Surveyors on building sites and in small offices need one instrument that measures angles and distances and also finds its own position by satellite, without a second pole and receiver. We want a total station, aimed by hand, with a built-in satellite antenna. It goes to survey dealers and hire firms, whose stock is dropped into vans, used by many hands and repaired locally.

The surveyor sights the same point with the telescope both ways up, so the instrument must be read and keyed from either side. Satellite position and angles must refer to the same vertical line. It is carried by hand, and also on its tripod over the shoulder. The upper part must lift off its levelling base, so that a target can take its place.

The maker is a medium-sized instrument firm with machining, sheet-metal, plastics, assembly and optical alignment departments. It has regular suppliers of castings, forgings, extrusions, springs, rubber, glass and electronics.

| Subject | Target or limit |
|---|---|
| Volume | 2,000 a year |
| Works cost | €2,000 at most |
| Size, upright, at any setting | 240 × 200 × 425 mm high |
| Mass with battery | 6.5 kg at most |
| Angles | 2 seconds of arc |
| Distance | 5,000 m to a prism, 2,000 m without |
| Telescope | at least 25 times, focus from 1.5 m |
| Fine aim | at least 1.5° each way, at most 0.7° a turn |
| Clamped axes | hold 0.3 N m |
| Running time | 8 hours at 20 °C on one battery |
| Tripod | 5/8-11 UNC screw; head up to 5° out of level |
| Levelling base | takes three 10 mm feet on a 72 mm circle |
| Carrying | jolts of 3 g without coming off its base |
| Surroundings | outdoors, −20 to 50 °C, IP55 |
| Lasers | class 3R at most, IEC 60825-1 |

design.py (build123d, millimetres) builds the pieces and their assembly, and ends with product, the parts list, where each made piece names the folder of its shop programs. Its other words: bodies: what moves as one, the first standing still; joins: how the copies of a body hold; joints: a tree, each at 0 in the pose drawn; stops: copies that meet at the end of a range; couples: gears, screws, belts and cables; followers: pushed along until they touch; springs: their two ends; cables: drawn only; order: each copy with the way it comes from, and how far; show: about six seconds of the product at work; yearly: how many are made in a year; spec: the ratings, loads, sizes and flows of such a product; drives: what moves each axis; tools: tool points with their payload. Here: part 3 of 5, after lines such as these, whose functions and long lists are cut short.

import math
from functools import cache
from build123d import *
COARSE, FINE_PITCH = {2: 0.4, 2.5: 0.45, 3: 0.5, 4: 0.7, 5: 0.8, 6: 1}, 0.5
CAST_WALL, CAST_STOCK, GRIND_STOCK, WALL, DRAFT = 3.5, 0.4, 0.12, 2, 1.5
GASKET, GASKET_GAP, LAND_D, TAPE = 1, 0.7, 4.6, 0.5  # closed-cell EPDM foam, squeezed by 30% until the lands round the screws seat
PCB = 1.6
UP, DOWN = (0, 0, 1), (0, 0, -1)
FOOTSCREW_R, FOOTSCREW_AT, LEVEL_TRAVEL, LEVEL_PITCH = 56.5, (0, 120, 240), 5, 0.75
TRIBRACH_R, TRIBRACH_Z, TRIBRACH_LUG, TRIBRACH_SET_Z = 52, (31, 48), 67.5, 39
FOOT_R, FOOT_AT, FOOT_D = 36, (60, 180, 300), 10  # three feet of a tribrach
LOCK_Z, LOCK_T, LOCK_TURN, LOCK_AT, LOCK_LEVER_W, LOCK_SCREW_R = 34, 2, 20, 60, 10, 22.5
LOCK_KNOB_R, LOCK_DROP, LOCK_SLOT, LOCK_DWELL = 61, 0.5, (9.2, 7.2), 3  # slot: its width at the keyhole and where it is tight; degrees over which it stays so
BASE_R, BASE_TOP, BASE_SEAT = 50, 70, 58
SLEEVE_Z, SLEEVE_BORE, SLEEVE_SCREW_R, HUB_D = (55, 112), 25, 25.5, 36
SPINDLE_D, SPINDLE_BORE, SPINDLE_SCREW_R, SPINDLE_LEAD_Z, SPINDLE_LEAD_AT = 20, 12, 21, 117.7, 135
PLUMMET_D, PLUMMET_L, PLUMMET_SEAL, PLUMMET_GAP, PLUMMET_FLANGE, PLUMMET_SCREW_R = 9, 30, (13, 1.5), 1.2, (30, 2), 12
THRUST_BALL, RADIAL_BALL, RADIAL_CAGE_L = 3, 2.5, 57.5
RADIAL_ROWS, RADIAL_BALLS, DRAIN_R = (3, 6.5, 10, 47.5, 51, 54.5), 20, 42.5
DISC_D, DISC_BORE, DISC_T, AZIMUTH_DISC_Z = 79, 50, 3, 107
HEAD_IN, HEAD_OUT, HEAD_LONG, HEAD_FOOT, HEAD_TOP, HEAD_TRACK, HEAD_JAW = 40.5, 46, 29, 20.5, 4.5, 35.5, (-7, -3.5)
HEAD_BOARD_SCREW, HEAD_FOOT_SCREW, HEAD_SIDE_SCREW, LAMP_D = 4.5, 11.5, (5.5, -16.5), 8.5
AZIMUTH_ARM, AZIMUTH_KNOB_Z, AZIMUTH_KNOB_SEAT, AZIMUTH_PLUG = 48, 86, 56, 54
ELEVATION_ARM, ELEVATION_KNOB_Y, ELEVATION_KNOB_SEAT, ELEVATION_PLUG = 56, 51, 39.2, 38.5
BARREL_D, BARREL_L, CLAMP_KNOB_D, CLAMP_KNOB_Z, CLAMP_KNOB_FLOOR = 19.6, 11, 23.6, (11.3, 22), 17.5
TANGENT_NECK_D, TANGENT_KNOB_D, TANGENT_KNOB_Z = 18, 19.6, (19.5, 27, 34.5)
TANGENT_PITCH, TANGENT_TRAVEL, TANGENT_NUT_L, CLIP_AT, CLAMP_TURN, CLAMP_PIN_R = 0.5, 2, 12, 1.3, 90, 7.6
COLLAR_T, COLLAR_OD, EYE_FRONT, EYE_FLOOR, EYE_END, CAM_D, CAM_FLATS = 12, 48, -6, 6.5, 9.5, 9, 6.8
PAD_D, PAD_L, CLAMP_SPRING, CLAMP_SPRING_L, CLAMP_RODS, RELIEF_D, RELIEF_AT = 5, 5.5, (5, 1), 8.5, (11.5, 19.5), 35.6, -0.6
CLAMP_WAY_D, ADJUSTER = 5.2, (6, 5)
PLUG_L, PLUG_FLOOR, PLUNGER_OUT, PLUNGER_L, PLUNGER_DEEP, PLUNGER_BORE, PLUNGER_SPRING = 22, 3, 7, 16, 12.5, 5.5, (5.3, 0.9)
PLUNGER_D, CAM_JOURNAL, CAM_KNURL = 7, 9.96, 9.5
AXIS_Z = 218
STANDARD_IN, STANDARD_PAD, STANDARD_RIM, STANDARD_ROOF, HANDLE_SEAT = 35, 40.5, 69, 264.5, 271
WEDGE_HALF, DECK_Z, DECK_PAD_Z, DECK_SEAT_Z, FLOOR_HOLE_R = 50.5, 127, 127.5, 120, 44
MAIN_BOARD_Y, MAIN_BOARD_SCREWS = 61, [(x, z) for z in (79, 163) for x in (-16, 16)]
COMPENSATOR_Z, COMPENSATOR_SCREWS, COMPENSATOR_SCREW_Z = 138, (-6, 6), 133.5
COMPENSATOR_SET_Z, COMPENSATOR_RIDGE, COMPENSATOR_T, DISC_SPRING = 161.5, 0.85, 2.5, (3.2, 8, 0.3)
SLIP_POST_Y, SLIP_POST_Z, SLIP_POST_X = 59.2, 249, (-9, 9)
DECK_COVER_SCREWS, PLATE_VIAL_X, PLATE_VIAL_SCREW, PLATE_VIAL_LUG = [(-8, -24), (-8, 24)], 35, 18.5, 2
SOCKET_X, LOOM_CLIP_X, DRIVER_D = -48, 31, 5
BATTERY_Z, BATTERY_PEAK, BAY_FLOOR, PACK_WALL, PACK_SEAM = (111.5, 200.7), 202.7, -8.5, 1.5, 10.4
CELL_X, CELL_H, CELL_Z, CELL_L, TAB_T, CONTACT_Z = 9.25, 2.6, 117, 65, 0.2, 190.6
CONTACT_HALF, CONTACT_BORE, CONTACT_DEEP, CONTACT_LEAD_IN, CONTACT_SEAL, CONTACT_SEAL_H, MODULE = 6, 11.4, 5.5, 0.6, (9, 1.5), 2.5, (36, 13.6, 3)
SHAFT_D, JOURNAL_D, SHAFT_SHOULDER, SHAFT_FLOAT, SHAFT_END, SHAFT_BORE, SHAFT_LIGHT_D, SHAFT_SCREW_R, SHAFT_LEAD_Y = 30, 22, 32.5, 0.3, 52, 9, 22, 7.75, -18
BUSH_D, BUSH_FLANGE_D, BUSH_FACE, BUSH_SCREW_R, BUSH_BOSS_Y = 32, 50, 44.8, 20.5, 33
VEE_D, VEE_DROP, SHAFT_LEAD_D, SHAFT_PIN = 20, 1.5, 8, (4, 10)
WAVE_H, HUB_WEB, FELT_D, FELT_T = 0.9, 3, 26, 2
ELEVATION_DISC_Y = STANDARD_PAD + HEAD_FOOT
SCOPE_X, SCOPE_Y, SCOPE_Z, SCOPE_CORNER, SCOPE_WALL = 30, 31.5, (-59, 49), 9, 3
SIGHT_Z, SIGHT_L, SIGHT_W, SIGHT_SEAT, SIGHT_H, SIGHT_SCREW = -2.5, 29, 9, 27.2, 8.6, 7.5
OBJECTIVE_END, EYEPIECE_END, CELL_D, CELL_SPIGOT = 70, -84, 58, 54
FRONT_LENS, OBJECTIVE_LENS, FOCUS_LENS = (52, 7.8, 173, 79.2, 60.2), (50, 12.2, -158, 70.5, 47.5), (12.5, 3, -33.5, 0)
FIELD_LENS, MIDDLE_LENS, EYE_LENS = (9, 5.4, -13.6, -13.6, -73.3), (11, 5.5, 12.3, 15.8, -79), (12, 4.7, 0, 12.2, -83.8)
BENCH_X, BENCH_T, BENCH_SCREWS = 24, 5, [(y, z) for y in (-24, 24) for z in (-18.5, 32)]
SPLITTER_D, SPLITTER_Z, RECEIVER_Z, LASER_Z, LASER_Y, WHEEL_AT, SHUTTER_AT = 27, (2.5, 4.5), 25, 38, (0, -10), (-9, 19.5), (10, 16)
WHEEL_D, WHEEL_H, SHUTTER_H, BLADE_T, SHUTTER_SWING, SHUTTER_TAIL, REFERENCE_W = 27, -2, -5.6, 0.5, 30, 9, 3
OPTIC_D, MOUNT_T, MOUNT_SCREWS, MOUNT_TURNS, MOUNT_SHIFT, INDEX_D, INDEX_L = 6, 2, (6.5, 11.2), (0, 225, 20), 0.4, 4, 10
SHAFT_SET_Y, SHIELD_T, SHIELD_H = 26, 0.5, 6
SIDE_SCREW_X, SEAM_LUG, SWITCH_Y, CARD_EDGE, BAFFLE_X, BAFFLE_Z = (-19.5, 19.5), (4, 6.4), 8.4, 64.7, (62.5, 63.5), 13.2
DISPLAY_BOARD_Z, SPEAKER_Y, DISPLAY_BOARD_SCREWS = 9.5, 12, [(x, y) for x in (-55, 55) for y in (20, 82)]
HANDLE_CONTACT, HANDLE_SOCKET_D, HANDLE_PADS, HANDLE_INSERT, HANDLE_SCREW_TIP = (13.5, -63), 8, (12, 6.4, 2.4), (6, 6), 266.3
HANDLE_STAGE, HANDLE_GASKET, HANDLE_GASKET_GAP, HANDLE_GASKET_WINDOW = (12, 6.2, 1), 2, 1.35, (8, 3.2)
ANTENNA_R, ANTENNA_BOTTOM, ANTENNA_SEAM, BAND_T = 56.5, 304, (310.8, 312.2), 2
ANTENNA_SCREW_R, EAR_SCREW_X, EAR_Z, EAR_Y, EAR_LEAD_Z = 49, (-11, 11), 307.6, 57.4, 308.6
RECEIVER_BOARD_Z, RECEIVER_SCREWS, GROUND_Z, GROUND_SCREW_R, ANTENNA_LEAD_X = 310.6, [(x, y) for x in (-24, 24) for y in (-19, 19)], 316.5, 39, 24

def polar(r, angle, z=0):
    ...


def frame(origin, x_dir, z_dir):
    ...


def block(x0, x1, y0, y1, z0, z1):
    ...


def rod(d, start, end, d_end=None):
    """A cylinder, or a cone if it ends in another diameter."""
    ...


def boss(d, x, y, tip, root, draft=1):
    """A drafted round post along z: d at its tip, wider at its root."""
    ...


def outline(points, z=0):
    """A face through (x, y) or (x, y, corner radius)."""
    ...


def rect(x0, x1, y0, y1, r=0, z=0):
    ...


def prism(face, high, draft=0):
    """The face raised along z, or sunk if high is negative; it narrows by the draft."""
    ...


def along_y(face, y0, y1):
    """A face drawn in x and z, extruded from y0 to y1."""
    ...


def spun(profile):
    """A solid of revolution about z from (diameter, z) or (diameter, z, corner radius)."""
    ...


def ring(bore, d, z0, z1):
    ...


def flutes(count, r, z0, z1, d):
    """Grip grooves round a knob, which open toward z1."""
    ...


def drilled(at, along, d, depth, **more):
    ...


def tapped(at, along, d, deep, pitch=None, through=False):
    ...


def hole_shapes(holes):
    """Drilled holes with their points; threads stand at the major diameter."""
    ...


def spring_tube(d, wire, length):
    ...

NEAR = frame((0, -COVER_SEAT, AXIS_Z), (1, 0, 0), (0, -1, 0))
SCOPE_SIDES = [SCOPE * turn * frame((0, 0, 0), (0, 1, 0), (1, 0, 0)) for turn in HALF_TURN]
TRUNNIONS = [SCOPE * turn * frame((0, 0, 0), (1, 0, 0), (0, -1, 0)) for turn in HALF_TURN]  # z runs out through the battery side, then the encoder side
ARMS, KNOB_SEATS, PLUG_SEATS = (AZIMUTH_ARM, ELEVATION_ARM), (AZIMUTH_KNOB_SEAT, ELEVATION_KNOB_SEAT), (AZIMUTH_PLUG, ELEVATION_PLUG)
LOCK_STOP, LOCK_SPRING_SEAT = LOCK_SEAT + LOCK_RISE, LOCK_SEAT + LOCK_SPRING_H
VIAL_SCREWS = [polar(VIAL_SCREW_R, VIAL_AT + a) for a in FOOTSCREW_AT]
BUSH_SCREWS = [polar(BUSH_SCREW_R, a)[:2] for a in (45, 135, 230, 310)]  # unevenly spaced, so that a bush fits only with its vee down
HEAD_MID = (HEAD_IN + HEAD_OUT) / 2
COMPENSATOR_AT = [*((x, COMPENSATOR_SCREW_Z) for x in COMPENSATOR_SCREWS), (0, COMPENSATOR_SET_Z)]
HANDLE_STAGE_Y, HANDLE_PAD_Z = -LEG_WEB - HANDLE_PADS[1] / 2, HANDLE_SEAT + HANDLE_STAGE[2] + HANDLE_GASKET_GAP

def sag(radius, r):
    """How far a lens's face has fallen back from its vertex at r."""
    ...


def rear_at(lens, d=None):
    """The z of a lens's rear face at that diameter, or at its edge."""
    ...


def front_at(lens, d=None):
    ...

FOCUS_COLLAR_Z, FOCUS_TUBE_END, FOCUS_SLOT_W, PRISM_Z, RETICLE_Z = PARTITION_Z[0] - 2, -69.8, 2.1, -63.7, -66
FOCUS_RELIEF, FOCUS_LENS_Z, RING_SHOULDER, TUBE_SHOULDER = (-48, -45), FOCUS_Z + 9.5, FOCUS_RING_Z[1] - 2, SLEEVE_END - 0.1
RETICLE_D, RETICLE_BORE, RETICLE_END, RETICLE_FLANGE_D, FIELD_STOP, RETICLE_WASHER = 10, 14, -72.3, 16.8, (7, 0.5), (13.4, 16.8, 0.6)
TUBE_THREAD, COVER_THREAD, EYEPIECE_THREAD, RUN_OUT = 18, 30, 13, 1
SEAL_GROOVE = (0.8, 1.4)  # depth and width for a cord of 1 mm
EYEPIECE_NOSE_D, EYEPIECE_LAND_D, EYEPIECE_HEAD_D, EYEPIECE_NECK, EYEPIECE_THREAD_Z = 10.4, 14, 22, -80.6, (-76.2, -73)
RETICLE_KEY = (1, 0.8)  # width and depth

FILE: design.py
def reticle_cell_blank():
    end, seat, front, d, bore, (stop, thick) = RETICLE_END, FOCUS_TUBE_END, PRISM_Z - 0.2, RETICLE_BORE - 0.6, EYEPIECE_NOSE_D + 1, FIELD_STOP
    return spun([(bore, end), (RETICLE_FLANGE_D - 0.4, end), (RETICLE_FLANGE_D, end + 0.2), (RETICLE_FLANGE_D, seat), (d, seat), (d, front), (RETICLE_D + 0.05, front), (RETICLE_D + 0.05, RETICLE_Z),
                 (stop, RETICLE_Z), (stop, RETICLE_Z - thick), (bore, RETICLE_Z - thick)])


def make_reticle_cell():
    """Carries the reticle alone; a wave washer presses it on the tube's end with 15 N. On the collimator a key in its slot turns it plumb, and the collar's four screws shift it by up to 0.3 mm (4 minutes)."""
    wide, deep = RETICLE_KEY
    with BuildPart() as cell:
        add(reticle_cell_blank())
        add(block(-wide / 2, wide / 2, -RETICLE_FLANGE_D, RETICLE_FLANGE_D, RETICLE_END, RETICLE_END + deep).rotate(Axis.Z, 45), mode=Mode.SUBTRACT)
    return cell.part


RETICLE_COLLAR_D, COLLAR_NECK_D, COLLAR_STEP, COLLAR_BACK, COLLAR_END, EYEPIECE_SEAL, EYEPIECE_SEAL_Z = 26, 19, -69.4, -74.5, -80, (EYEPIECE_LAND_D, 1), -78.7
RETICLE_SCREW_Z, COLLAR_FLOOR, COLLAR_THREAD_END = (RETICLE_END + FOCUS_TUBE_END) / 2, RETICLE_END - RETICLE_WASHER[2], EYEPIECE_THREAD_Z[0] - 0.4
COLLAR_RELIEF = (TUBE_THREAD + 0.4, (COLLAR_FLOOR, FOCUS_TUBE_END - 0.2))
COLLAR_GROOVE = (EYEPIECE_LAND_D + 2 * SEAL_GROOVE[0], (EYEPIECE_SEAL_Z - SEAL_GROOVE[1] / 2, EYEPIECE_SEAL_Z + SEAL_GROOVE[1] / 2))
RETICLE_HOLES = [tapped(polar(RETICLE_COLLAR_D / 2, a, RETICLE_SCREW_Z), polar(-1, a), 2, (RETICLE_COLLAR_D - COLLAR_RELIEF[0]) / 2, through=True) for a in range(0, 360, 90)]


def make_reticle_collar():
    """Screws against the tube's shoulder and keeps the focus sleeve on. It carries the reticle's adjusting screws, and the eyepiece in a thread behind an O-ring."""
    top, end, d, neck, bore, (relief, (floor, start)) = TUBE_SHOULDER, COLLAR_END, COVER_THREAD, COLLAR_NECK_D, EYEPIECE_LAND_D + 0.1, COLLAR_RELIEF
    with BuildPart() as collar:
        add(spun([(bore, end), (neck - 0.6, end), (neck, end + 0.3), (neck, COLLAR_BACK), (RETICLE_COLLAR_D, COLLAR_BACK), (RETICLE_COLLAR_D, COLLAR_STEP), (d - 0.8, COLLAR_STEP), (d, COLLAR_STEP + 0.4), (d, top - 0.4),
                  (d - 0.8, top), (TUBE_THREAD, top), (TUBE_THREAD, start), (relief, start), (relief, floor), (EYEPIECE_THREAD, floor), (EYEPIECE_THREAD, COLLAR_THREAD_END), (bore, COLLAR_THREAD_END)]))
        add([ring(0, COLLAR_GROOVE[0], *COLLAR_GROOVE[1]), *hole_shapes(RETICLE_HOLES)], mode=Mode.SUBTRACT)
    return collar.part


COVER_END, COVER_RELIEF, COVER_TOP = COLLAR_BACK - 1, (COLLAR_STEP - 3, COLLAR_STEP - 0.6), TUBE_SHOULDER - 0.3


def make_reticle_cover():
    """Unscrews over the eyepiece to bare the adjusting screws."""
    (end, start), d, core, hole = COVER_RELIEF, COVER_THREAD, COVER_THREAD - FINE_PITCH, EYEPIECE_HEAD_D + 0.5
    with BuildPart() as cover:
        add(spun([(hole, COVER_END), (d + 2, COVER_END), (d + 3, COVER_END + 0.5), (d + 3, COVER_TOP), (d, COVER_TOP), (d, start), (d + 0.4, start), (d + 0.4, end), (core, end), (core, COLLAR_BACK), (hole, COLLAR_BACK)]))
    return cover.part


EYEPIECE_BORES = [lens[0] + 0.05 for lens in (FIELD_LENS, MIDDLE_LENS, EYE_LENS)]
EYEPIECE_NOSE, EYEPIECE_SEATS = front_at(FIELD_LENS), (front_at(MIDDLE_LENS, EYEPIECE_BORES[0]), front_at(EYE_LENS, EYEPIECE_BORES[1]))


def make_eyepiece():
    """A turn in is 6.6 dioptres. The field lens is bonded flush with its nose, the other two on their seats; the eye lens seals it."""
    end, neck, head, land, nose, d, (stop, start) = EYEPIECE_END, EYEPIECE_NECK, EYEPIECE_HEAD_D, EYEPIECE_LAND_D, EYEPIECE_NOSE_D, EYEPIECE_THREAD, EYEPIECE_THREAD_Z
    (field, middle, eye), (front, rear), step = EYEPIECE_BORES, EYEPIECE_SEATS, stop - RUN_OUT
    with BuildPart() as barrel:
        add(spun([(eye, end), (head - 1.2, end), (head, end + 0.6), (head, neck), (land, neck), (land, step - 0.3), (land - 0.4, step), (d - 0.7, step), (d - 0.7, stop), (d, stop), (d, start - 0.3), (d - 0.6, start),
                  (nose, start), (nose, EYEPIECE_NOSE), (field, EYEPIECE_NOSE), (field, front), (middle, front), (middle, rear), (eye, rear)]))
    return barrel.part


BENCH_OUTLINE = [(-27.5, -22.5, 2), (27.5, -22.5, 2), (27.5, 36, 2), (14, 43, 2), (-14, 43, 2), (-27.5, 36, 2)]
BENCH_WINDOW = (-17, 17, -15, 9, 4)
OPTICS_AT = [*((y, LASER_Z) for y in LASER_Y), (0, RECEIVER_Z)]
MOUNTS = [Pos(*at, BENCH_T) * Rot(0, 0, turn) for at, turn in zip(OPTICS_AT, MOUNT_TURNS)]
INDEX_AT = [tuple(Vector(WHEEL_AT) + polar(WHEEL_D / 2 - 2, 200))[:2], (SHUTTER_AT[0] + SHUTTER_TAIL, SHUTTER_AT[1])]
BENCH_HOLES = [*(drilled((y, z, BENCH_T), DOWN, 2.9, BENCH_T + 0.5) for y, z in BENCH_SCREWS), *(drilled((*at, BENCH_T), DOWN, OPTIC_D + 2 * MOUNT_SHIFT, BENCH_T + 0.5) for at in OPTICS_AT),
               *(tapped((at * Pos(x, 0, 0)).position, DOWN, 2, BENCH_T, through=True) for at in MOUNTS for x in MOUNT_SCREWS),
               *(drilled((*at, BENCH_T), DOWN, INDEX_D + 0.1, BENCH_T + 0.5) for at in INDEX_AT), *(drilled((*at, BENCH_T), DOWN, 9.8, BENCH_T + 1.5, ream=10) for at in (WHEEL_AT, SHUTTER_AT))]


def make_optical_bench():
    """Carries both lasers, the receiving diode, both motors and their index sensors."""
    with BuildPart() as bench:
        with BuildSketch():
            add(outline(BENCH_OUTLINE))
            add(rect(*BENCH_WINDOW), mode=Mode.SUBTRACT)
        extrude(amount=BENCH_T)
        add(hole_shapes(BENCH_HOLES), mode=Mode.SUBTRACT)
    return bench.part


def make_optics_mount():
    """Holds a laser or the photodiode. It slides 0.4 mm (14 minutes) each way under its screws until that beam lies on the cross hairs, and is then lacquered."""
    with BuildPart() as mount:
        with BuildSketch():
            Circle(OPTIC_D / 2 + 1.6)
            SlotCenterPoint((MOUNT_SCREWS[1] / 2, 0), (MOUNT_SCREWS[1], 0), 6.4)
            Circle(OPTIC_D / 2 + 0.08, mode=Mode.SUBTRACT)
            with Locations([(x, 0) for x in MOUNT_SCREWS]):
                Circle(1 + MOUNT_SHIFT, mode=Mode.SUBTRACT)
        extrude(amount=MOUNT_T)
    return mount.part


SHUTTER_PORTS = [tuple((Vector(0, z) - Vector(SHUTTER_AT)).rotate(Axis.Z, -SHUTTER_SWING))[:2] for z in (RECEIVER_Z, LASER_Z)]


def make_shutter():
    """Swung in, it shuts both the outgoing beam and the echo, Swung out, its tail covers the index sensor."""
    with BuildPart() as blade:
        with BuildSketch():
            for x, y in ((SHUTTER_TAIL, 0), SHUTTER_PORTS[0]):
                SlotCenterPoint((x / 2, y / 2), (x, y), 5)
            SlotCenterPoint(sum(map(Vector, SHUTTER_PORTS), Vector()) / 2, SHUTTER_PORTS[1], 5)
            Circle(3.5)
            Circle(1.05, mode=Mode.SUBTRACT)
            with Locations(SHUTTER_PORTS):
                Circle(1.2, mode=Mode.SUBTRACT)
        extrude(amount=BLADE_T)
    return blade.part


def make_reference_prism():
    """Its two slopes lead the light from one of the shutter's ports to the other, along x."""
    span, half = LASER_Z - RECEIVER_Z, REFERENCE_W / 2
    with BuildPart() as glass:
        add(along_y(outline([(-half, 0), (half, -REFERENCE_W), (span - half, -REFERENCE_W), (span + half, 0)]), -half, half))
    return glass.part


SHIELD_HALF, SHIELD_EDGE, SHIELD_Y, SHIELD_BEND_R = 20, 27.5, (-22.5, 36), 0.5

SHIELD_SCREW_HOLE, SHIELD_VENT_D, SHIELD_VENTS = 2.9, 5, [(-10, 7), (10, 7)]


def make_shield():
    """A brass hat over the distance board's receiver."""
    t, r = SHIELD_T, SHIELD_BEND_R
    lower = [(SHIELD_EDGE, 0), (SHIELD_HALF - t, 0, r + t), (SHIELD_HALF - t, SHIELD_H - t, r)]
    upper = [(SHIELD_HALF, SHIELD_H, r + t), (SHIELD_HALF, t, r), (SHIELD_EDGE, t)]
    flip = lambda points: [(-p[0], *p[1:]) for p in points[::-1]]
    with BuildPart() as shield:
        add(along_y(outline([*lower, *flip(lower), *flip(upper), *upper]), *SHIELD_Y))
        with Locations(BENCH_SCREWS):
            Cylinder(SHIELD_SCREW_HOLE / 2, 4, mode=Mode.SUBTRACT)
        with Locations([(*at, SHIELD_H) for at in SHIELD_VENTS]):
            Cylinder(SHIELD_VENT_D / 2, 4, mode=Mode.SUBTRACT)
    return shield.part


# ======== Azimuth axis
BASE_HOLES = [*(tapped(polar(FOOT_R, a, BASE_SEAT), DOWN, 6, BASE_SEAT - TRIBRACH_Z[1], through=True) for a in FOOT_AT),
              *(tapped(polar(SLEEVE_SCREW_R, a, BASE_SEAT), DOWN, 4, BASE_SEAT - TRIBRACH_Z[1] - 1, through=True) for a in FOOTSCREW_AT),
              *(drilled(polar(DRAIN_R, a, TRIBRACH_Z[1] + 1), UP, 3, CAST_WALL + 0.5) for a in FOOTSCREW_AT)]  # drains for what passes the greased labyrinth
SLEEVE_PILOT = 34


def base_casting(stock=0):
    low, seat = TRIBRACH_Z[1] + 1, BASE_SEAT + stock
    with BuildPart() as base:
        add(spun([(SLEEVE_PILOT - 1.6, low), (2 * BASE_R - 0.6, low, 1), (2 * BASE_R + 0.2, BASE_TOP), (2 * BASE_R - 5.8, BASE_TOP), (2 * BASE_R - 7.4, low + CAST_WALL, 1.5),
                  (SLEEVE_PILOT + 8.8, low + CAST_WALL, 1.5), (SLEEVE_PILOT + 8, seat), (SLEEVE_PILOT - 0.8, seat)]))
        for screw, foot in zip(FOOTSCREW_AT, FOOT_AT):
            add([boss(10, *polar(SLEEVE_SCREW_R, screw)[:2], seat, low + 1, 4), boss(10.4, *polar(FOOT_R, foot)[:2], BASE_SEAT - 0.5, low + 1, 4), boss(15, *polar(FOOT_R, foot)[:2], low - 1, low, 20)])
            add(Rot(0, 0, foot) * prism(rect(SLEEVE_PILOT / 2 + 2, BASE_R - 2, -1.5, 1.5, 0, low + 2), 5.5, 4))
            add(boss(3.4, *polar(FOOT_R, foot)[:2], low - 1, BASE_SEAT, 3), mode=Mode.SUBTRACT)
    return base.part


def make_base():
    with BuildPart() as base:
        add(base_casting())
        add([rod(SLEEVE_PILOT, (0, 0, TRIBRACH_Z[1]), (0, 0, BASE_SEAT + 1)), *hole_shapes(BASE_HOLES)], mode=Mode.SUBTRACT)
    return base.part


FOOT_WAIST = LOCK_Z + (LOCK_SLOT[1] - 6) / 2
FOOT_NECK, FOOT_RAMP = (FOOT_WAIST, LOCK_STOP + 0.3), [(FOOT_D, FOOT_WAIST - 2), (6, FOOT_WAIST)]
FOOT_HOLES = [drilled((-FOOT_D / 2, 0, TRIBRACH_Z[1] - 6), (1, 0, 0), 3, FOOT_D + 1)]


def foot_blank():
    top, high = TRIBRACH_Z[1], FOOT_NECK[1]
    return spun([(0, LOCK_Z - 2.6), (FOOT_D - 1.6, LOCK_Z - 2.6), (FOOT_D, LOCK_Z - 1.8), *FOOT_RAMP, (6, high), (FOOT_D, high), (FOOT_D, top), (4.6, top), (4.6, top + 2),
                 (6, top + 2), (6, top + 8.4), (4.8, top + 9), (0, top + 9)])


def make_foot():
    """The lock ring climbs the cone on its head; a bar through the cross hole screws it in."""
    with BuildPart() as foot:
        add(foot_blank())
        add(hole_shapes(FOOT_HOLES), mode=Mode.SUBTRACT)
    return foot.part


COLLAR_LOW, COLLAR_HIGH = AZIMUTH_KNOB_Z - COLLAR_T / 2, AZIMUTH_KNOB_Z + COLLAR_T / 2 + 0.2
SLEEVE_HOLES = [drilled(polar(SLEEVE_SCREW_R, a, BASE_SEAT + 5), DOWN, 4.5, 6) for a in FOOTSCREW_AT]
DISC_SEAT_D = 34
SLEEVE_FITS = (SLEEVE_PILOT - 0.02, HUB_D - 0.04, DISC_SEAT_D - 0.03)


def sleeve_blank(stock=0):
    """Stock lies on the races and journals, which are ground."""
    (low, top), bore = SLEEVE_Z, SLEEVE_BORE - 2 * stock
    pilot, hub, seat = (d + 2 * stock for d in SLEEVE_FITS)
    return spun([(bore + 1, low), (pilot - 1, low), (pilot, low + 0.5), (pilot, BASE_SEAT), (60, BASE_SEAT), (60, BASE_SEAT + 5), (42, BASE_SEAT + 5), (42, COLLAR_LOW), (hub, COLLAR_LOW), (hub, COLLAR_HIGH),
                 (seat, COLLAR_HIGH), (seat, top - 0.4 - stock), (seat - 0.8 - 4 * stock, top + stock), (bore + 0.6 + 4 * stock, top + stock), (bore, top - 0.3 - stock), (bore, low + 0.5)])


def make_axis_sleeve():
    with BuildPart() as sleeve:
        add(sleeve_blank())
        add(hole_shapes(SLEEVE_HOLES), mode=Mode.SUBTRACT)
    return sleeve.part


SPINDLE_RACE, SPINDLE_NUT_Z = SLEEVE_Z[1] + THRUST_BALL, (SLEEVE_Z[0] - 5.1, SLEEVE_Z[0] - 0.1)
SPINDLE_BORE_END = SPINDLE_LEAD_Z + 1.5  # blind
SPINDLE_HOLES = [*(tapped(polar(SPINDLE_SCREW_R, a, DECK_SEAT_Z), DOWN, 3, DECK_SEAT_Z - SPINDLE_RACE, through=True) for a in range(0, 360, 90)),
                 drilled(polar(25, SPINDLE_LEAD_AT, SPINDLE_LEAD_Z), polar(-1, SPINDLE_LEAD_AT), 3.4, 20)]  # passes the plummet's plug


def spindle_blank(stock=0):
    (low, seat), d, pilot = SPINDLE_NUT_Z, SPINDLE_D + 2 * stock, SPINDLE_D - 0.02
    return spun([(SPINDLE_BORE, low), (17, low), (18, low + 0.5), (18, seat - 1.5), (16.5, seat - 1.5), (16.5, seat), (d - 0.8, seat), (d, seat + 0.4), (d, SPINDLE_RACE - stock), (50, SPINDLE_RACE - stock), (50, DECK_SEAT_Z),
                 (pilot, DECK_SEAT_Z), (pilot, DECK_SEAT_Z + 2.5), (pilot - 1, DECK_SEAT_Z + 3), (0, DECK_SEAT_Z + 3),
                 (0, SPINDLE_BORE_END + 2.17), (SPINDLE_BORE, SPINDLE_BORE_END)])


def make_spindle():
    with BuildPart() as spindle:
        add(spindle_blank())
        add(hole_shapes(SPINDLE_HOLES), mode=Mode.SUBTRACT)
    return spindle.part


PLUMMET_SCREWS = [polar(PLUMMET_SCREW_R, a)[:2] for a in (90, 210, 330)]
SPINDLE_NUT_HOLES = [*(drilled((side * 12, 0, SPINDLE_NUT_Z[0]), UP, 2.5, 2.5) for side in (-1, 1)),
                     *(tapped((x, y, SPINDLE_NUT_Z[0]), UP, 2, SPINDLE_NUT_Z[1] - SPINDLE_NUT_Z[0], through=True) for x, y in PLUMMET_SCREWS)]


def make_spindle_nut():
    low, top = SPINDLE_NUT_Z
    with BuildPart() as nut:
        add(spun([(18, low), (30, low), (31, low + 0.5), (31, top), (18, top)]))
        add(hole_shapes(SPINDLE_NUT_HOLES), mode=Mode.SUBTRACT)
    return nut.part


PLUMMET_Z = SPINDLE_NUT_Z[0] - PLUMMET_GAP - PLUMMET_FLANGE[1]
PLUMMET_SEAT, PLUMMET_HOLDER_TOP = PLUMMET_Z + 1, PLUMMET_Z + 12
PLUMMET_HOLES = [drilled((x, y, PLUMMET_Z), UP, 2.4, PLUMMET_FLANGE[1] + 0.5) for x, y in PLUMMET_SCREWS]


def make_plummet_holder():
    """Three screws draw it against an O-ring on the spindle's end. They tilt the beam by up to 1 degree, until its spot stands still as the alidade turns; 5 degrees of a screw are 0.5 mm at 1.5 m."""
    (d, thick), low, top, sleeve, bore = PLUMMET_FLANGE, PLUMMET_Z, PLUMMET_HOLDER_TOP, SPINDLE_BORE - 1, PLUMMET_D + 0.05
    with BuildPart() as holder:
        add(spun([(5, low), (d - 0.8, low), (d, low + 0.4), (d, low + thick), (sleeve, low + thick), (sleeve, top - 0.3), (sleeve - 0.6, top), (bore, top), (bore, PLUMMET_SEAT), (5, PLUMMET_SEAT)]))
        add(hole_shapes(PLUMMET_HOLES), mode=Mode.SUBTRACT)
    return holder.part


AZIMUTH_HUB_HOLES = [tapped(polar(22, 200, COLLAR_HIGH + 5), polar(-1, 200), 3, 5, through=True)]


def make_azimuth_disc_hub():
    low, seat, d = COLLAR_HIGH, AZIMUTH_DISC_Z - DISC_T / 2, DISC_BORE - 0.1
    with BuildPart() as hub:
        add(spun([(DISC_SEAT_D + 0.8, low), (44, low), (44, seat - 2.5), (58, seat - 2.5), (58, seat), (d, seat), (d, seat + DISC_T), (d - 1, seat + DISC_T + 0.5), (DISC_SEAT_D, seat + DISC_T + 0.5), (DISC_SEAT_D, low + 0.4)]))
        add(hole_shapes(AZIMUTH_HUB_HOLES), mode=Mode.SUBTRACT)
    return hub.part


HEAD_PROFILE = [(HEAD_IN, -HEAD_FOOT), (HEAD_OUT, -HEAD_FOOT), (HEAD_OUT, HEAD_TOP), (HEAD_IN, HEAD_TOP), (HEAD_IN, HEAD_JAW[1]), (HEAD_TRACK - LAMP_D / 2 - 1.2, HEAD_JAW[1]), (HEAD_TRACK - LAMP_D / 2 - 1.2, HEAD_JAW[0]), (HEAD_IN, HEAD_JAW[0])]
HEAD_HOLES = [drilled((HEAD_TRACK, 0, HEAD_JAW[1]), DOWN, LAMP_D, 4.5),
              *(hole for side in (-1, 1) for hole in (tapped((HEAD_MID, side * HEAD_BOARD_SCREW, HEAD_TOP), DOWN, 2, 5), drilled((HEAD_MID, side * HEAD_FOOT_SCREW, HEAD_TOP), DOWN, 2.9, HEAD_TOP + HEAD_FOOT + 1),
                                                      drilled((HEAD_OUT, side * HEAD_SIDE_SCREW[0], HEAD_SIDE_SCREW[1]), (-1, 0, 0), 2.9, HEAD_OUT - HEAD_IN + 1)))]


# A point source of 0.05 mm behind a lens of f 9 throws the code's shadow on 1024 pixels of 7.8 um, 2 mm from the chrome, blurred by 11 um.
# A pixel is 45 seconds; 50 edges, each found to a tenth of a pixel, give 0.6 seconds a head.
def make_head_bracket():
    """Straddles a disc's rim, with the lamp in its jaw and the reader board on its post; x is radial."""
    with BuildPart() as bracket:
        add(along_y(outline(HEAD_PROFILE), -HEAD_LONG / 2, HEAD_LONG / 2))
        add(hole_shapes(HEAD_HOLES), mode=Mode.SUBTRACT)
    return bracket.part


# ======== Elevation axis
SHAFT_SCREWS = [polar(SHAFT_SCREW_R, a)[:2] for a in (90, 210, 330)]
SHAFT_HOLES = [*(tapped((x, y, side * SHAFT_END), (0, 0, -side), 2.5, 6) for side in (-1, 1) for x, y in SHAFT_SCREWS),
               drilled((-SHAFT_D / 2, 0, -SHAFT_LEAD_Y), (1, 0, 0), SHAFT_LEAD_D, SHAFT_D / 2 - 1),  # passes the slip ring's plug
               drilled((-SHAFT_D / 2, 0, -SHAFT_SET_Y), (1, 0, 0), SHAFT_PIN[0] - 0.1, SHAFT_PIN[1] / 2 + 1.5, ream=SHAFT_PIN[0])]


SHAFT_FIT, JOURNAL_FIT, SPLITTER_SEAT = SHAFT_D - 0.02, JOURNAL_D - 0.03, SPLITTER_D / 2 + 0.2


def shaft_blank(stock=0):
    """Stock lies on the seat and the journals, which are ground. The wave washer draws one shoulder against its bush; the other floats."""
    d, journal = SHAFT_FIT + 2 * stock, JOURNAL_FIT + 2 * stock
    half = lambda shoulder: [(SHAFT_BORE, SHAFT_END), (journal - 1, SHAFT_END), (journal, SHAFT_END - 0.5), (journal, shoulder), (d - 1, shoulder), (d, shoulder - 0.5)]
    return spun([*half(SHAFT_SHOULDER), *((across, -z) for across, z in half(SHAFT_SHOULDER - SHAFT_FLOAT)[::-1])])


def make_elevation_shaft():
    """One piece through both standards, bored across for the light and notched for the beam splitter. A dowel, tight in the telescope body, clocks and centres that on it, and is drawn by its thread."""
    with BuildPart() as shaft:
        add(shaft_blank())
        add([rod(SHAFT_LIGHT_D, (0, -20, 0), (0, 20, 0)), block(-20, 20, SPLITTER_Z[0], 20, -SPLITTER_SEAT, SPLITTER_SEAT), *hole_shapes(SHAFT_HOLES)], mode=Mode.SUBTRACT)
    return shaft.part


BUSH_NOSE = SHAFT_SHOULDER + 0.03
BUSH_HOLES = [drilled((x, y, BUSH_FACE), DOWN, 3.4, 5.5, countersink=6.9) for x, y in BUSH_SCREWS]


def elevation_bush_blank():
    nose, d = BUSH_NOSE, BUSH_D - 0.02
    return spun([(FELT_D, nose), (d - 1, nose), (d, nose + 0.5), (d, STANDARD_PAD), (BUSH_FLANGE_D, STANDARD_PAD), (BUSH_FLANGE_D, BUSH_FACE), (JOURNAL_D, BUSH_FACE),
                 (JOURNAL_D, nose + FELT_T + 0.4), (JOURNAL_D + 0.8, nose + FELT_T), (FELT_D, nose + FELT_T)])


def make_elevation_bush():
    """Its bore is relieved below, so that the journal lies on two lapped lands 90 degrees apart and always returns to one place."""
    with BuildPart() as bush:
        add(elevation_bush_blank())
        add([rod(VEE_D, (0, -VEE_DROP, BUSH_NOSE), (0, -VEE_DROP, BUSH_FACE)), *hole_shapes(BUSH_HOLES)], mode=Mode.SUBTRACT)
    return bush.part


HUB_HOLES = [drilled((x, y, SHAFT_END + HUB_WEB), DOWN, 2.9, HUB_WEB + 0.8) for x, y in SHAFT_SCREWS]
DRUM_Z = (BUSH_FACE + WAVE_H, ELEVATION_KNOB_Y + COLLAR_T / 2 + 0.1, ELEVATION_KNOB_Y + COLLAR_T / 2 + 1.6)


def make_clamp_drum():
    (low, flange, top), d, web = DRUM_Z, HUB_D - 0.04, SHAFT_END + HUB_WEB
    with BuildPart() as drum:
        add(spun([(JOURNAL_D + 0.8, low), (d - 1, low), (d, low + 0.5), (d, flange), (41, flange), (41, top), (JOURNAL_D, top), (JOURNAL_D, web), (10, web), (10, SHAFT_END), (JOURNAL_D, SHAFT_END), (JOURNAL_D, low + 0.4)]))
        add(hole_shapes(HUB_HOLES), mode=Mode.SUBTRACT)
    return drum.part


def make_elevation_disc_hub():
    low, web, seat, d = SHAFT_END - 4, SHAFT_END + HUB_WEB, ELEVATION_DISC_Y - DISC_T / 2, DISC_BORE - 0.1
    with BuildPart() as hub:
        add(spun([(JOURNAL_D + 0.8, low), (29, low), (34, seat - 2.5), (58, seat - 2.5), (58, seat), (d, seat), (d, seat + DISC_T), (d - 1, seat + DISC_T + 0.5), (24, seat + DISC_T + 0.5), (24, web), (10, web),
                  (10, SHAFT_END), (JOURNAL_D, SHAFT_END), (JOURNAL_D, low + 0.4)]))
        add(hole_shapes(HUB_HOLES), mode=Mode.SUBTRACT)
    return hub.part


def make_shaft_felt():
    """Oiled; it lies in the bush's nose and keeps dust and spray from the journal."""
    with BuildPart() as felt:
        with BuildSketch():
            Circle(FELT_D / 2)
            Circle(JOURNAL_D / 2 - 0.35, mode=Mode.SUBTRACT)
        extrude(amount=FELT_T)
    return felt.part


def make_slip_ring_bracket():
    top = SLIP_POST_Z - AXIS_Z
    with BuildPart() as bracket:
        with BuildSketch():
            add(outline([(-8, -8, 5), (8, -8, 5), (13, top + 4, 3), (-13, top + 4, 3)]))
            Circle(SHAFT_BORE / 2 + 0.1, mode=Mode.SUBTRACT)
            with Locations([(x, top) for x in SLIP_POST_X]):
                Circle(1.6, mode=Mode.SUBTRACT)
        extrude(amount=1)
    return bracket.part


# ======== Clamps and tangent screws; 0 is the azimuth's, 1 the elevation's
def collar_back(axis):
    return PLUG_SEATS[axis] - PLUG_L - PLUNGER_OUT


def collar_face(axis):
    arm, back = ARMS[axis], collar_back(axis)
    tail = [(arm + EYE_END, EYE_FLOOR + 3, 5), (arm + 4.3, back, 2), (arm - 5, back, 2), (arm - 5, 4.5, 3.5)] if back > 15 else [(arm + EYE_END, back, 2), (arm - 7, back, 2), (arm - 11, 4.5, 3.5)]
    with BuildSketch() as shape:
        Circle(COLLAR_OD / 2)
        add(outline([(0, EYE_FRONT), (arm + EYE_END, EYE_FRONT, 2), *tail, (0, 4.5)]))
        fillet([v for v in shape.vertices() if abs(Vector(v).length - COLLAR_OD / 2) < 0.01 and v.X > 0 and abs(v.Y) > 1], 5)
    return shape.sketch.face()


def collar_holes(axis):
    """The clamp rod's way, closed by the adjusting screw."""
    arm = ARMS[axis]
    return [tapped((arm + EYE_END, 0, 0), (-1, 0, 0), ADJUSTER[0], 7) | {"d": CLAMP_WAY_D, "depth": arm + EYE_END - HUB_D / 2 + 1}]


def collar(axis):
    """Its bore is relieved opposite the pad, so that it grips as a vee and holds 0.45 N m."""
    with BuildPart() as clamp:
        extrude(collar_face(axis), amount=COLLAR_T / 2, both=True)
        add([rod(d, (x, 0, -COLLAR_T), (x, 0, COLLAR_T)) for d, x in ((HUB_D, 0), (RELIEF_D, RELIEF_AT))], mode=Mode.SUBTRACT)
        add([rod(CAM_D + 0.8, (ARMS[axis], EYE_FRONT - 1, 0), (ARMS[axis], EYE_FLOOR, 0)), *hole_shapes(collar_holes(axis))], mode=Mode.SUBTRACT)
    return clamp.part


def make_azimuth_collar():
    return collar(0)


def make_elevation_collar():
    return collar(1)


def make_clamp_pad():
    with BuildPart() as pad:
        add(spun([(0, 0), (PAD_D - 0.5, 0), (PAD_D, 0.25), (PAD_D, PAD_L - 0.25), (PAD_D - 0.5, PAD_L), (0, PAD_L)]))
    return pad.part


def clamp_rod(axis):
    """Left 0.6 mm long, and faced at assembly until the clamped spring gives 44 N on a gauge: within 0.03 mm, or 1 N."""
    long = CLAMP_RODS[axis]
    with BuildPart() as pin:
        add(spun([(0, 0), (PAD_D - 0.5, 0), (PAD_D, 0.25), (PAD_D, long - 0.4), (PAD_D - 0.8, long), (0, long)]))
    return pin.part


def make_azimuth_clamp_rod():
    return clamp_rod(0)


def make_elevation_clamp_rod():
    return clamp_rod(1)


def make_clamp_spring():
    """Between rod and pad: it limits the clamp's force and takes up wear."""
    return spring_tube(*CLAMP_SPRING, CLAMP_SPRING_L)


KNOB_BUSH_HOLES = [drilled((CLAMP_PIN_R, 0, BARREL_L), DOWN, 2, 3.5)]


def make_knob_bush():
    with BuildPart() as bush:
        add(spun([(10.6, -6), (13, -6), (14, -5.5), (14, -1.5), (12.5, -1.5), (12.5, 0), (BARREL_D - 1, 0), (BARREL_D, 0.5), (BARREL_D, BARREL_L - 0.5), (BARREL_D - 1, BARREL_L), (10, BARREL_L), (10, -5.7)]))
        add(hole_shapes(KNOB_BUSH_HOLES), mode=Mode.SUBTRACT)
    return bush.part


CAM_L = 11
SCREW_TIPS = [-seat - EYE_FLOOR for seat in KNOB_SEATS]
CAM_ENDS = [tip + CLIP_AT + 0.6 + TANGENT_TRAVEL for tip in SCREW_TIPS]


def cam_sleeve_blank(axis):
    end, top = CAM_ENDS[axis], CLAMP_KNOB_FLOOR
    return spun([(5, end), (CAM_D - 0.8, end), (CAM_D, end + 0.4), (CAM_D, -8), (12, -8), (12, -6.1), (CAM_JOURNAL, -6.1), (CAM_JOURNAL, CLAMP_KNOB_Z[0]), (CAM_KNURL, CLAMP_KNOB_Z[0]),
                 (CAM_KNURL, top - 0.4), (CAM_KNURL - 0.8, top), (5.5, top), (5.5, top - 12), (5.1, top - 12.12), (5.1, end + TANGENT_NUT_L), (5, end + TANGENT_NUT_L)])


def cam_sleeve(axis):
    """Its round flanks push the clamp rod in, backed by the adjusting screw's flat steel point at 250 MPa; a quarter turn brings the flats there.
    Clamped, the collar slides along it with 13 N of drag in damping grease (35 N if dry), which the plunger's 38 to 55 N overcome. The knob's knurl lies on a step that passes the bush."""
    end = CAM_ENDS[axis]
    with BuildPart() as sleeve:
        add(cam_sleeve_blank(axis))
        add([block(-5, 5, side * CAM_FLATS / 2, side * 5, end - 1, end + CAM_L) for side in (-1, 1)], mode=Mode.SUBTRACT)
    return sleeve.part


def make_azimuth_cam_sleeve():
    return cam_sleeve(0)


def make_elevation_cam_sleeve():
    return cam_sleeve(1)


def tangent_screw(axis):
    """Threaded M5 x 0.5 behind its tip; a DIN 6799 clip in the groove keeps it from coming out."""
    tip, top, groove = SCREW_TIPS[axis], TANGENT_KNOB_Z[2] - 2.5, SCREW_TIPS[axis] + CLIP_AT
    with BuildPart() as screw:
        add(spun([(0, tip), (2, tip), (4.3, tip + 0.5), (4.3, groove), (3.2, groove), (3.2, groove + 0.65), (4.3, groove + 0.65), (5, groove + 1), (5, top - 0.5), (4, top), (0, top)]))
    return screw.part


def make_azimuth_tangent_screw():
    return tangent_screw(0)


def make_elevation_tangent_screw():
    return tangent_screw(1)


def make_clamp_knob():
    """Ribs in its back meet the stop pin a quarter turn apart."""
    (low, top), floor, d = CLAMP_KNOB_Z, CLAMP_KNOB_FLOOR, CLAMP_KNOB_D
    with BuildPart() as knob:
        add(spun([(CAM_KNURL - 0.09, floor - 3), (CAM_KNURL - 0.02, low), (12.9, low), (13.1, floor - 2), (19.4, floor - 2), (19.6, low), (d, low), (d - 0.4, top, 1.2), (TANGENT_NECK_D + 0.8, top),
                  (TANGENT_NECK_D + 0.6, floor), (CAM_KNURL - 0.09, floor)]))
        add([Rot(0, 0, angle) * prism(rect(6, 10.2, *sorted((side * 0.95, side * 2.45)), 0, floor - 1.9), low - floor + 1.9, 1) for angle, side in ((0, 1), (-CLAMP_TURN, -1))])
        add(flutes(36, d / 2 + 0.1, low + 1.2, top, 1.1), mode=Mode.SUBTRACT)
    return knob.part


def make_tangent_knob():
    (low, step, top), d, neck = TANGENT_KNOB_Z, TANGENT_KNOB_D, TANGENT_NECK_D
    with BuildPart() as knob:
        add(spun([(0, top - 2.5), (4.92, top - 2.5), (4.92, 25.5), (5.2, 22), (8.2, 22), (8.6, top - 2.5, 0.6), (neck - 4.2, top - 2.5, 0.6), (neck - 3.8, low), (neck - 0.3, low), (neck, step), (d, step), (d - 0.4, top, 1.8), (0, top)]))
        add(flutes(30, d / 2 + 0.1, step + 0.8, top, 1.1), mode=Mode.SUBTRACT)
    return knob.part


def plug_blank():
    return spun([(0, 0), (8.9, 0), (10, 0.55), (10, PLUG_L - 0.55), (8.9, PLUG_L), (PLUNGER_D + 0.1, PLUG_L), (PLUNGER_D + 0.1, PLUG_FLOOR), (0, PLUG_FLOOR)])


def make_plunger_housing():
    """Threaded M10 x 1 and set flush with the wall."""
    with BuildPart() as plug:
        add(plug_blank())
        add(block(-6, 6, -0.75, 0.75, -1, 1.2), mode=Mode.SUBTRACT)
    return plug.part


PLUNGER_TIP = PLUG_L + PLUNGER_OUT
PLUNGER_SEAT = PLUNGER_TIP - PLUNGER_L + PLUNGER_DEEP


def make_plunger():
    low = PLUNGER_TIP - PLUNGER_L
    with BuildPart() as plunger:
        add(spun([(PLUNGER_BORE, low), (PLUNGER_D - 0.6, low), (PLUNGER_D, low + 0.3), (PLUNGER_D, PLUNGER_TIP - 2), (1, PLUNGER_TIP), (0, PLUNGER_TIP), (0, PLUNGER_SEAT), (PLUNGER_BORE, PLUNGER_SEAT)]))
    return plunger.part


def make_plunger_spring():
    return spring_tube(*PLUNGER_SPRING, PLUNGER_SEAT - PLUG_FLOOR)


# ======== Circuit boards
MAIN_BOARD_Z = 121
BOARD_OUTLINES = {"main": [(-22, -46, 2), (22, -46, 2), (22, 46, 2), (-22, 46, 2)],
                  "reader": [(25, -14, 1), (40, -14, 1), (40, -8.5, 1), (46.5, -8.5, 1), (46.5, 8.5, 1), (40, 8.5, 1), (40, 14, 1), (25, 14, 1)],
                  "display": [(-60.5, 3, 2), *((x + aside, y, r) for x in SIDE_SCREW_X for aside, y, r in ((-3.5, 3, 0.5), (-3.5, 6.3, 1), (3.5, 6.3, 1), (3.5, 3, 0.5))),
                              (60.5, 3, 2), (60.5, 17.2, 1), (CARD_EDGE, 17.2, 1), (CARD_EDGE, 76.8, 1), (60.5, 76.8, 1), (60.5, 85.7, 3), (-60.5, 85.7, 3)],
                  "distance": [(-27.5, -45, 2), (27.5, -45, 2), (27.5, 36, 2), (-27.5, 36, 2)],
                  "receiver": [(-28, -23, 2), (28, -23, 2), (28, 23, 2), (-28, 23, 2)]}
BOARD_HOLES = {"main": (2.7, [(x, z - MAIN_BOARD_Z) for x, z in MAIN_BOARD_SCREWS]), "reader": (2.2, [(HEAD_MID, side * HEAD_BOARD_SCREW) for side in (-1, 1)]),
               "display": (2.5, DISPLAY_BOARD_SCREWS), "distance": (2.7, BENCH_SCREWS), "receiver": (2.5, RECEIVER_SCREWS)}
BOARD_WINDOWS = {"main": [(x, z - MAIN_BOARD_Z) for x, z in COMPENSATOR_AT]}  # through them a driver sets the compensator against its own reading

SIDE_PLUG_H, TOP_PLUG_H = PCB + 1.5, 4.3
# Where the looms plug in. Main board: the side in x, and the height; distance board: y and z in the telescope
MAIN_PLUGS = {"azimuth head 1": (1, 88), "display 1": (1, 101), "battery": (1, 115), "receiver": (1, 127.5), "trigger": (1, 140), "elevation head 1": (1, 152),
              "serial": (-1, 88), "azimuth head 2": (-1, 98.5), "display 2": (-1, 111), "telescope": (-1, 123.5), "plummet": (-1, 132), "compensator": (-1, 141), "elevation head 2": (-1, 152)}
DISTANCE_PLUGS = {"slip ring": (SHAFT_LEAD_Y, 0), "laser 1": (20.5, -27), "diode": (-20.5, -33.5), "motor 1": (-20.5, -40), "laser 2": (-20.5, -27), "motor 2": (20.5, -33.5)}
MAIN_HALF, READER_HALF, READER_PLUG_X, RECEIVER_HALF, ANTENNA_PLUG_X = 22, 14, 32.5, 23, 16
DISPLAY_PLUG_Y, SPEAKER_PLUG_Y, SCREEN_PLUG = 53, 28, (-40, 50)


def board(name):
    d, holes = BOARD_HOLES[name]
    with BuildPart() as pcb:
        with BuildSketch():
            add(outline(BOARD_OUTLINES[name]))
            with Locations(holes):
                Circle(d / 2, mode=Mode.SUBTRACT)
            for at in BOARD_WINDOWS.get(name, []):
                with Locations(at):
                    Circle(DRIVER_D / 2, mode=Mode.SUBTRACT)
        extrude(amount=PCB)
    return pcb.part


def make_main_board():
    return board("main")


def make_reader_board():
    return board("reader")


def make_display_board():
    return board("display")


def make_second_display_board():
    return board("display")


def make_distance_board():
    return board("distance")


def make_receiver_board():
    return board("receiver")


# ======== Bought parts
PAN_HEADS = {2: (4, 1.6), 2.2: (4.2, 1.83), 2.5: (5, 2.1), 2.9: (5.5, 2.41), 3: (5.6, 2.4), 4: (8, 3.1)}
CAP_HEADS = {2.5: (4.5, 2), 4: (7, 3)}


def hex_socket(flats, top, deep):
    return prism(outline([polar(flats / math.sqrt(3), a)[:2] for a in range(0, 360, 60)], top), -deep)


def make_screw(kind, d, length):
    """Pan, tapping, cap, countersunk or set screw; cone: a set screw with a cone point."""
    point = {"tapping": (0.2 * d, 0.8 * d), "cone": (0.16 * d, 0.42 * d)}.get(kind, (0.76 * d, 0.12 * d))
    shank = [(0, -length), (point[0], -length), (d, point[1] - length)]
    with BuildPart() as screw:
        if kind in ("pan", "tapping"):
            head, high = PAN_HEADS[d]
            add(spun([*shank, (d, 0), (head, 0), (head, 0.72 * high, 0.4 * high), (0.58 * head, high), (0, high)]))
            add([Rot(0, 0, a) * along_y(outline([(-0.27 * head, high), (-0.08 * head, 0.35 * high), (0.08 * head, 0.35 * high), (0.27 * head, high)]), -0.12 * d, 0.12 * d) for a in (45, 135)], mode=Mode.SUBTRACT)
        elif kind == "cap":
            head, key = CAP_HEADS[d]
            add(spun([*shank, (d, 0), (head, 0), (head, 0.9 * d), (0.9 * head, d), (0, d)]))
            add(hex_socket(key, d, 0.55 * d), mode=Mode.SUBTRACT)
        elif kind == "countersunk":
            add(spun([*shank, (d, -0.62 * d), (2.24 * d, 0), (0, 0)]))
            add(hex_socket(0.63 * d, 0, 0.44 * d), mode=Mode.SUBTRACT)
        else:
            add(spun([*shank, (d, 0), (0, 0)]))
            add(hex_socket(d / 2, 0, 0.39 * length), mode=Mode.SUBTRACT)
    return screw.part


def make_round(*profile):
    """A plain round part, from (diameter, z)."""
    with BuildPart() as part:
        add(spun(profile))
    return part.part


PULLING_THREAD = (2.5, 5)


def make_shaft_dowel():
    (d, length), (tap, deep) = SHAFT_PIN, PULLING_THREAD
    return make_round((tap, 0), (0.9 * d, 0), (d, 0.05 * d), (d, length - 0.1 * d), (0.8 * d, length), (0, length), (0, deep + 1.5), (tap - COARSE[tap], deep + 1), (tap - COARSE[tap], deep), (tap, deep))


def make_spring_pin():
    with BuildPart() as pin:
        add(spun([(1.2, 0), (1.6, 0), (2, 0.45), (2, 5.55), (1.6, 6), (1.2, 6)]))
        add(block(-0.12, 0.12, -2, 0, -1, 7), mode=Mode.SUBTRACT)
    return pin.part


def make_clip():
    with BuildPart() as clip:
        with BuildSketch():
            Circle(3.5)
            Circle(1.6, mode=Mode.SUBTRACT)
            add(rect(0, 4, -1.35, 1.35), mode=Mode.SUBTRACT)
        extrude(amount=0.6)
    return clip.part


MODULE_TOP = BAY_FLOOR + CONTACT_DEEP + MODULE[2]


def make_cell_tab():
    """Welded to a cell's end, soldered to the protection module."""
    foot = MODULE_TOP
    with BuildPart() as tab:
        add([block(-2.5, 2.5, 0, TAB_T, foot, CELL_H + 2.5), block(-2.5, 2.5, 0, 7, foot, foot + TAB_T)])
    return tab.part


def make_disc(bore, d, high):
    return make_round((bore, 0), (d, 0), (d, high), (bore, high))


def make_wave_washer(bore, d, high, sheet, waves):
    turns, wave = [math.radians(30 * i / waves) for i in range(12 * waves)], (high - sheet) / 2
    rim = lambda r: Edge.make_spline([(r * math.cos(a), r * math.sin(a), wave + wave * math.cos(waves * a)) for a in turns], periodic=True)
    with BuildPart() as washer:
        extrude(Face.make_surface_from_curves(rim(bore / 2), rim(d / 2)), amount=sheet, dir=UP)
    return washer.part


def make_radial_ball_cage():
    """Spindle and sleeve are ground to js5, measured and paired; the cage is picked by its balls' gauge to give them 0.001 to 0.002 mm of preload."""
    pitch = (SPINDLE_D + SLEEVE_BORE) / 4
    with BuildPart() as cage:
        add(ring(2 * pitch - 1.7, 2 * pitch + 1.7, 0, RADIAL_CAGE_L))
        for row, z in enumerate(RADIAL_ROWS):
            with Locations([polar(pitch, 360 / RADIAL_BALLS * (i + row / 3), z) for i in range(RADIAL_BALLS)]):
                Sphere(RADIAL_BALL / 2)
    return cage.part


def make_thrust_ball_cage():
    with BuildPart() as cage:
        add(ring(SPINDLE_D + 0.1, 35, 0.7, THRUST_BALL - 0.7))
        with Locations([polar(14.7, 18 * i, THRUST_BALL / 2) for i in range(20)]):
            Sphere(THRUST_BALL / 2)
    return cage.part


def make_lens(d, thick, rear, front, low=None):
    """The rear vertex lies at low; without it the rear edge lies on z = 0."""
    r = d / 2
    low = -sag(rear, r) if low is None else low
    trace = lambda radius, vertex, way: [(x, 0, vertex + way * sag(radius, x)) for x in (0, r / 2, r)]
    face = lambda radius, points: Edge.make_three_point_arc(*points) if radius else Edge.make_line(*points[::2])
    back, ahead = trace(rear, low, 1), trace(front, low + thick, -1)
    with BuildPart() as lens:
        revolve(Face(Wire([face(rear, back), Edge.make_line(back[2], ahead[2]), face(front, ahead), Edge.make_line(back[0], ahead[0])])), Axis.Z)
    return lens.part


SENDING_FACE = Plane((0, 0, LASER_Z), z_dir=(1, 0, 1))


def make_sending_mirror():
    """A prism with a silvered slope, cemented to the objective's back."""
    with BuildPart() as glass:
        add(block(-2.5, 2.5, -2.5, 2.5, LASER_Z - 3, rear_at(OBJECTIVE_LENS, 7)))
        split(bisect_by=SENDING_FACE, keep=Keep.TOP)
    return glass.part


def make_receiving_mirror():
    """Its stem is cemented to the sending mirror's slope."""
    with BuildPart() as glass:
        add([rod(12, (0, 0, RECEIVER_Z - 7), (0, 0, RECEIVER_Z + 7)), rod(4.8, (0, 0, RECEIVER_Z + 7), (0, 0, LASER_Z + 3))])
        split(bisect_by=Plane((0, 0, RECEIVER_Z), z_dir=(-1, 0, 1)), keep=Keep.TOP)
        split(bisect_by=SENDING_FACE, keep=Keep.BOTTOM)
    return glass.part


def make_o_ring(bore, cord):
    with BuildPart() as seal:
        Torus((bore + cord) / 2, cord / 2)
    return seal.part


def make_loom_clip():
    """A hook that hangs from its pad on z = 0."""
    hook = outline([(-3.7, 0), (3.7, 0), (3.7, -1), (-2.7, -1), (-2.7, -9.8), (2.7, -9.8), (2.7, -2), (3.5, -2), (3.5, -10.6, 0.8), (-3.7, -10.6, 0.8)])
    with BuildPart() as clip:
        add(along_y(hook, -8, 8))
    return clip.part


def make_box(x, y, z, corner=0.4):
    with BuildPart() as part:
        with BuildSketch():
            RectangleRounded(x, y, corner)
        extrude(amount=z)
    return part.part


def make_compensator():
    """Its bracket turns in the play of its two lower screws, which zeroes one axis, and rocks on the ridge between them.
    The upper screw draws it against two disc springs and zeroes the other: 15 minutes each way, 6 degrees of the screw a minute. y is up."""
    foot, head, ridge = COMPENSATOR_SCREW_Z - COMPENSATOR_Z, COMPENSATOR_SET_Z - COMPENSATOR_Z, COMPENSATOR_RIDGE
    with BuildPart() as unit:
        add([prism(rect(-21, 21, 0, 19, 1.5, ridge), 17.5), prism(rect(-11, 11, foot - 4, 3, 1.5, ridge), COMPENSATOR_T), prism(rect(-5, 5, 16, head + 4.5, 1.5, ridge), COMPENSATOR_T)])
        add(block(-11, 11, foot - 0.75, foot + 0.75, 0, ridge))
        add([rod(3.4, (x, z - COMPENSATOR_Z, 0), (x, z - COMPENSATOR_Z, ridge + COMPENSATOR_T)) for x, z in COMPENSATOR_AT], mode=Mode.SUBTRACT)
    return unit.part


def make_disc_spring():
    (bore, d, sheet), high = DISC_SPRING, COMPENSATOR_RIDGE / 2
    return make_round((bore, high - sheet), (d, 0), (d, sheet), (bore, high))

def make_circular_vial():
    """Three screws from below draw its mount down on an O-ring, and so set the bubble."""
    with BuildPart() as vial:
        add(spun([(0, 0), (15.6, 0), (15.6, 4.4), (18, 4.4), (18, 5.8), (16, 6.8), (12, 6.8), (12, 6.2), (0, 6.2)]))
        add([rod(2, at, Vector(at) + (0, 0, 4.6)) for at in VIAL_SCREWS], mode=Mode.SUBTRACT)
    return vial.part


def make_plate_vial():
    """Its metal mount rocks on the casting by a ridge under its middle; the two screws in its lugs set the bubble."""
    end = PLATE_VIAL_SCREW + 3
    with BuildPart() as vial:
        add([block(-3.3, 3.3, -end, end, 0.4, PLATE_VIAL_LUG), block(-3.3, 3.3, -15, 15, 0.4, 3.3), block(-3.3, 3.3, -1, 1, 0, 0.4), rod(6, (0, -14.5, 3.4), (0, 14.5, 3.4))])
        add([rod(2.9, (0, side * PLATE_VIAL_SCREW, 0), (0, side * PLATE_VIAL_SCREW, 3)) for side in (-1, 1)], mode=Mode.SUBTRACT)
    return vial.part


def make_lead_grommet():
    front, back = 0.1 - EAR_Y, WALL + 0.4 - ANTENNA_R
    with BuildPart() as grommet:
        add(block(-2.2, 2.2, front, back, EAR_LEAD_Z - 2, ANTENNA_SEAM[0]))
        add(rod(2, (0, front, EAR_LEAD_Z), (0, back, EAR_LEAD_Z)), mode=Mode.SUBTRACT)
    return grommet.part


def make_contact_block():
    """Its round nose carries an O-ring. The pins stand 2.5 mm out when free, and are pressed in by 1.3."""
    half, nose, top, groove = CONTACT_HALF, CONTACT_BORE - 0.4, CONTACT_DEEP - 1.2, (CONTACT_SEAL_H - 1, CONTACT_SEAL_H + 1)
    with BuildPart() as contacts:
        add([block(-half, half, -half, half, -3, 0), block(-half - 2, half + 2, -half, half, -3, -1.8)])
        add(spun([(0, 0), (nose, 0), (nose, top - 0.3), (nose - 0.6, top), (0, top)]) - ring(CONTACT_SEAL[0], nose + 1, *groove))
        add([rod(1.5, (x, 0, top), (x, 0, CONTACT_DEEP)) for x in (-3, 0, 3)])
    return contacts.part


def make_handle_socket():
    """Its stage lifts the gasket and the pins clear of the water on the handle's seat."""
    (wide, long, high), y = HANDLE_STAGE, HANDLE_STAGE_Y - HANDLE_CONTACT[1]
    with BuildPart() as socket:
        add([rod(HANDLE_SOCKET_D - 0.05, (0, 0, -7), (0, 0, 0)), prism(rect(-wide / 2, wide / 2, y - long / 2, y + long / 2, 0.4), high)])
        add([rod(0.9, (x, y + row, high), (x, y + row, high + HANDLE_GASKET_GAP)) for x in (-2.4, 0, 2.4) for row in (-0.8, 0.8)])
    return socket.part


CELL_FRAMES = [NEAR * frame((side * CELL_X, CELL_Z - AXIS_Z + CELL_L * (side > 0), CELL_H), (1, 0, 0), (0, -side, 0)) for side in (-1, 1)]
LOCK = Rot(0, 0, LOCK_AT) * Pos(0, 0, LOCK_Z)
BENCH, DISTANCE_BOARD = (side * Pos(0, 0, BENCH_X) for side in SCOPE_SIDES)
SCOPE_COVERS = [side * Pos(0, 0, SCOPE_X + GASKET_GAP) for side in SCOPE_SIDES]
SIGHTS = [cover * Pos(0, SIGHT_Z, SIGHT_SEAT) for cover in SCOPE_COVERS]
MAIN_BOARD = frame((0, MAIN_BOARD_Y, MAIN_BOARD_Z), (-1, 0, 0), (0, 1, 0))
MOTORS = [BENCH * Pos(*at, 0) for at in (WHEEL_AT, SHUTTER_AT)]
SHUTTER = MOTORS[1] * Pos(0, 0, SHUTTER_H)
INDEXES = [BENCH * Pos(*at, h + BLADE_T + 1) for at, h in zip(INDEX_AT, (WHEEL_H, SHUTTER_H))]
PAD_END = (HUB_D - 0.04) / 2 + PAD_L
ROD_START = PAD_END + CLAMP_SPRING_L
FLIP = Rot(180, 0, 0)
SLIP_RING = TRUNNIONS[0] * Pos(0, 0, SLIP_POST_Y + 1)
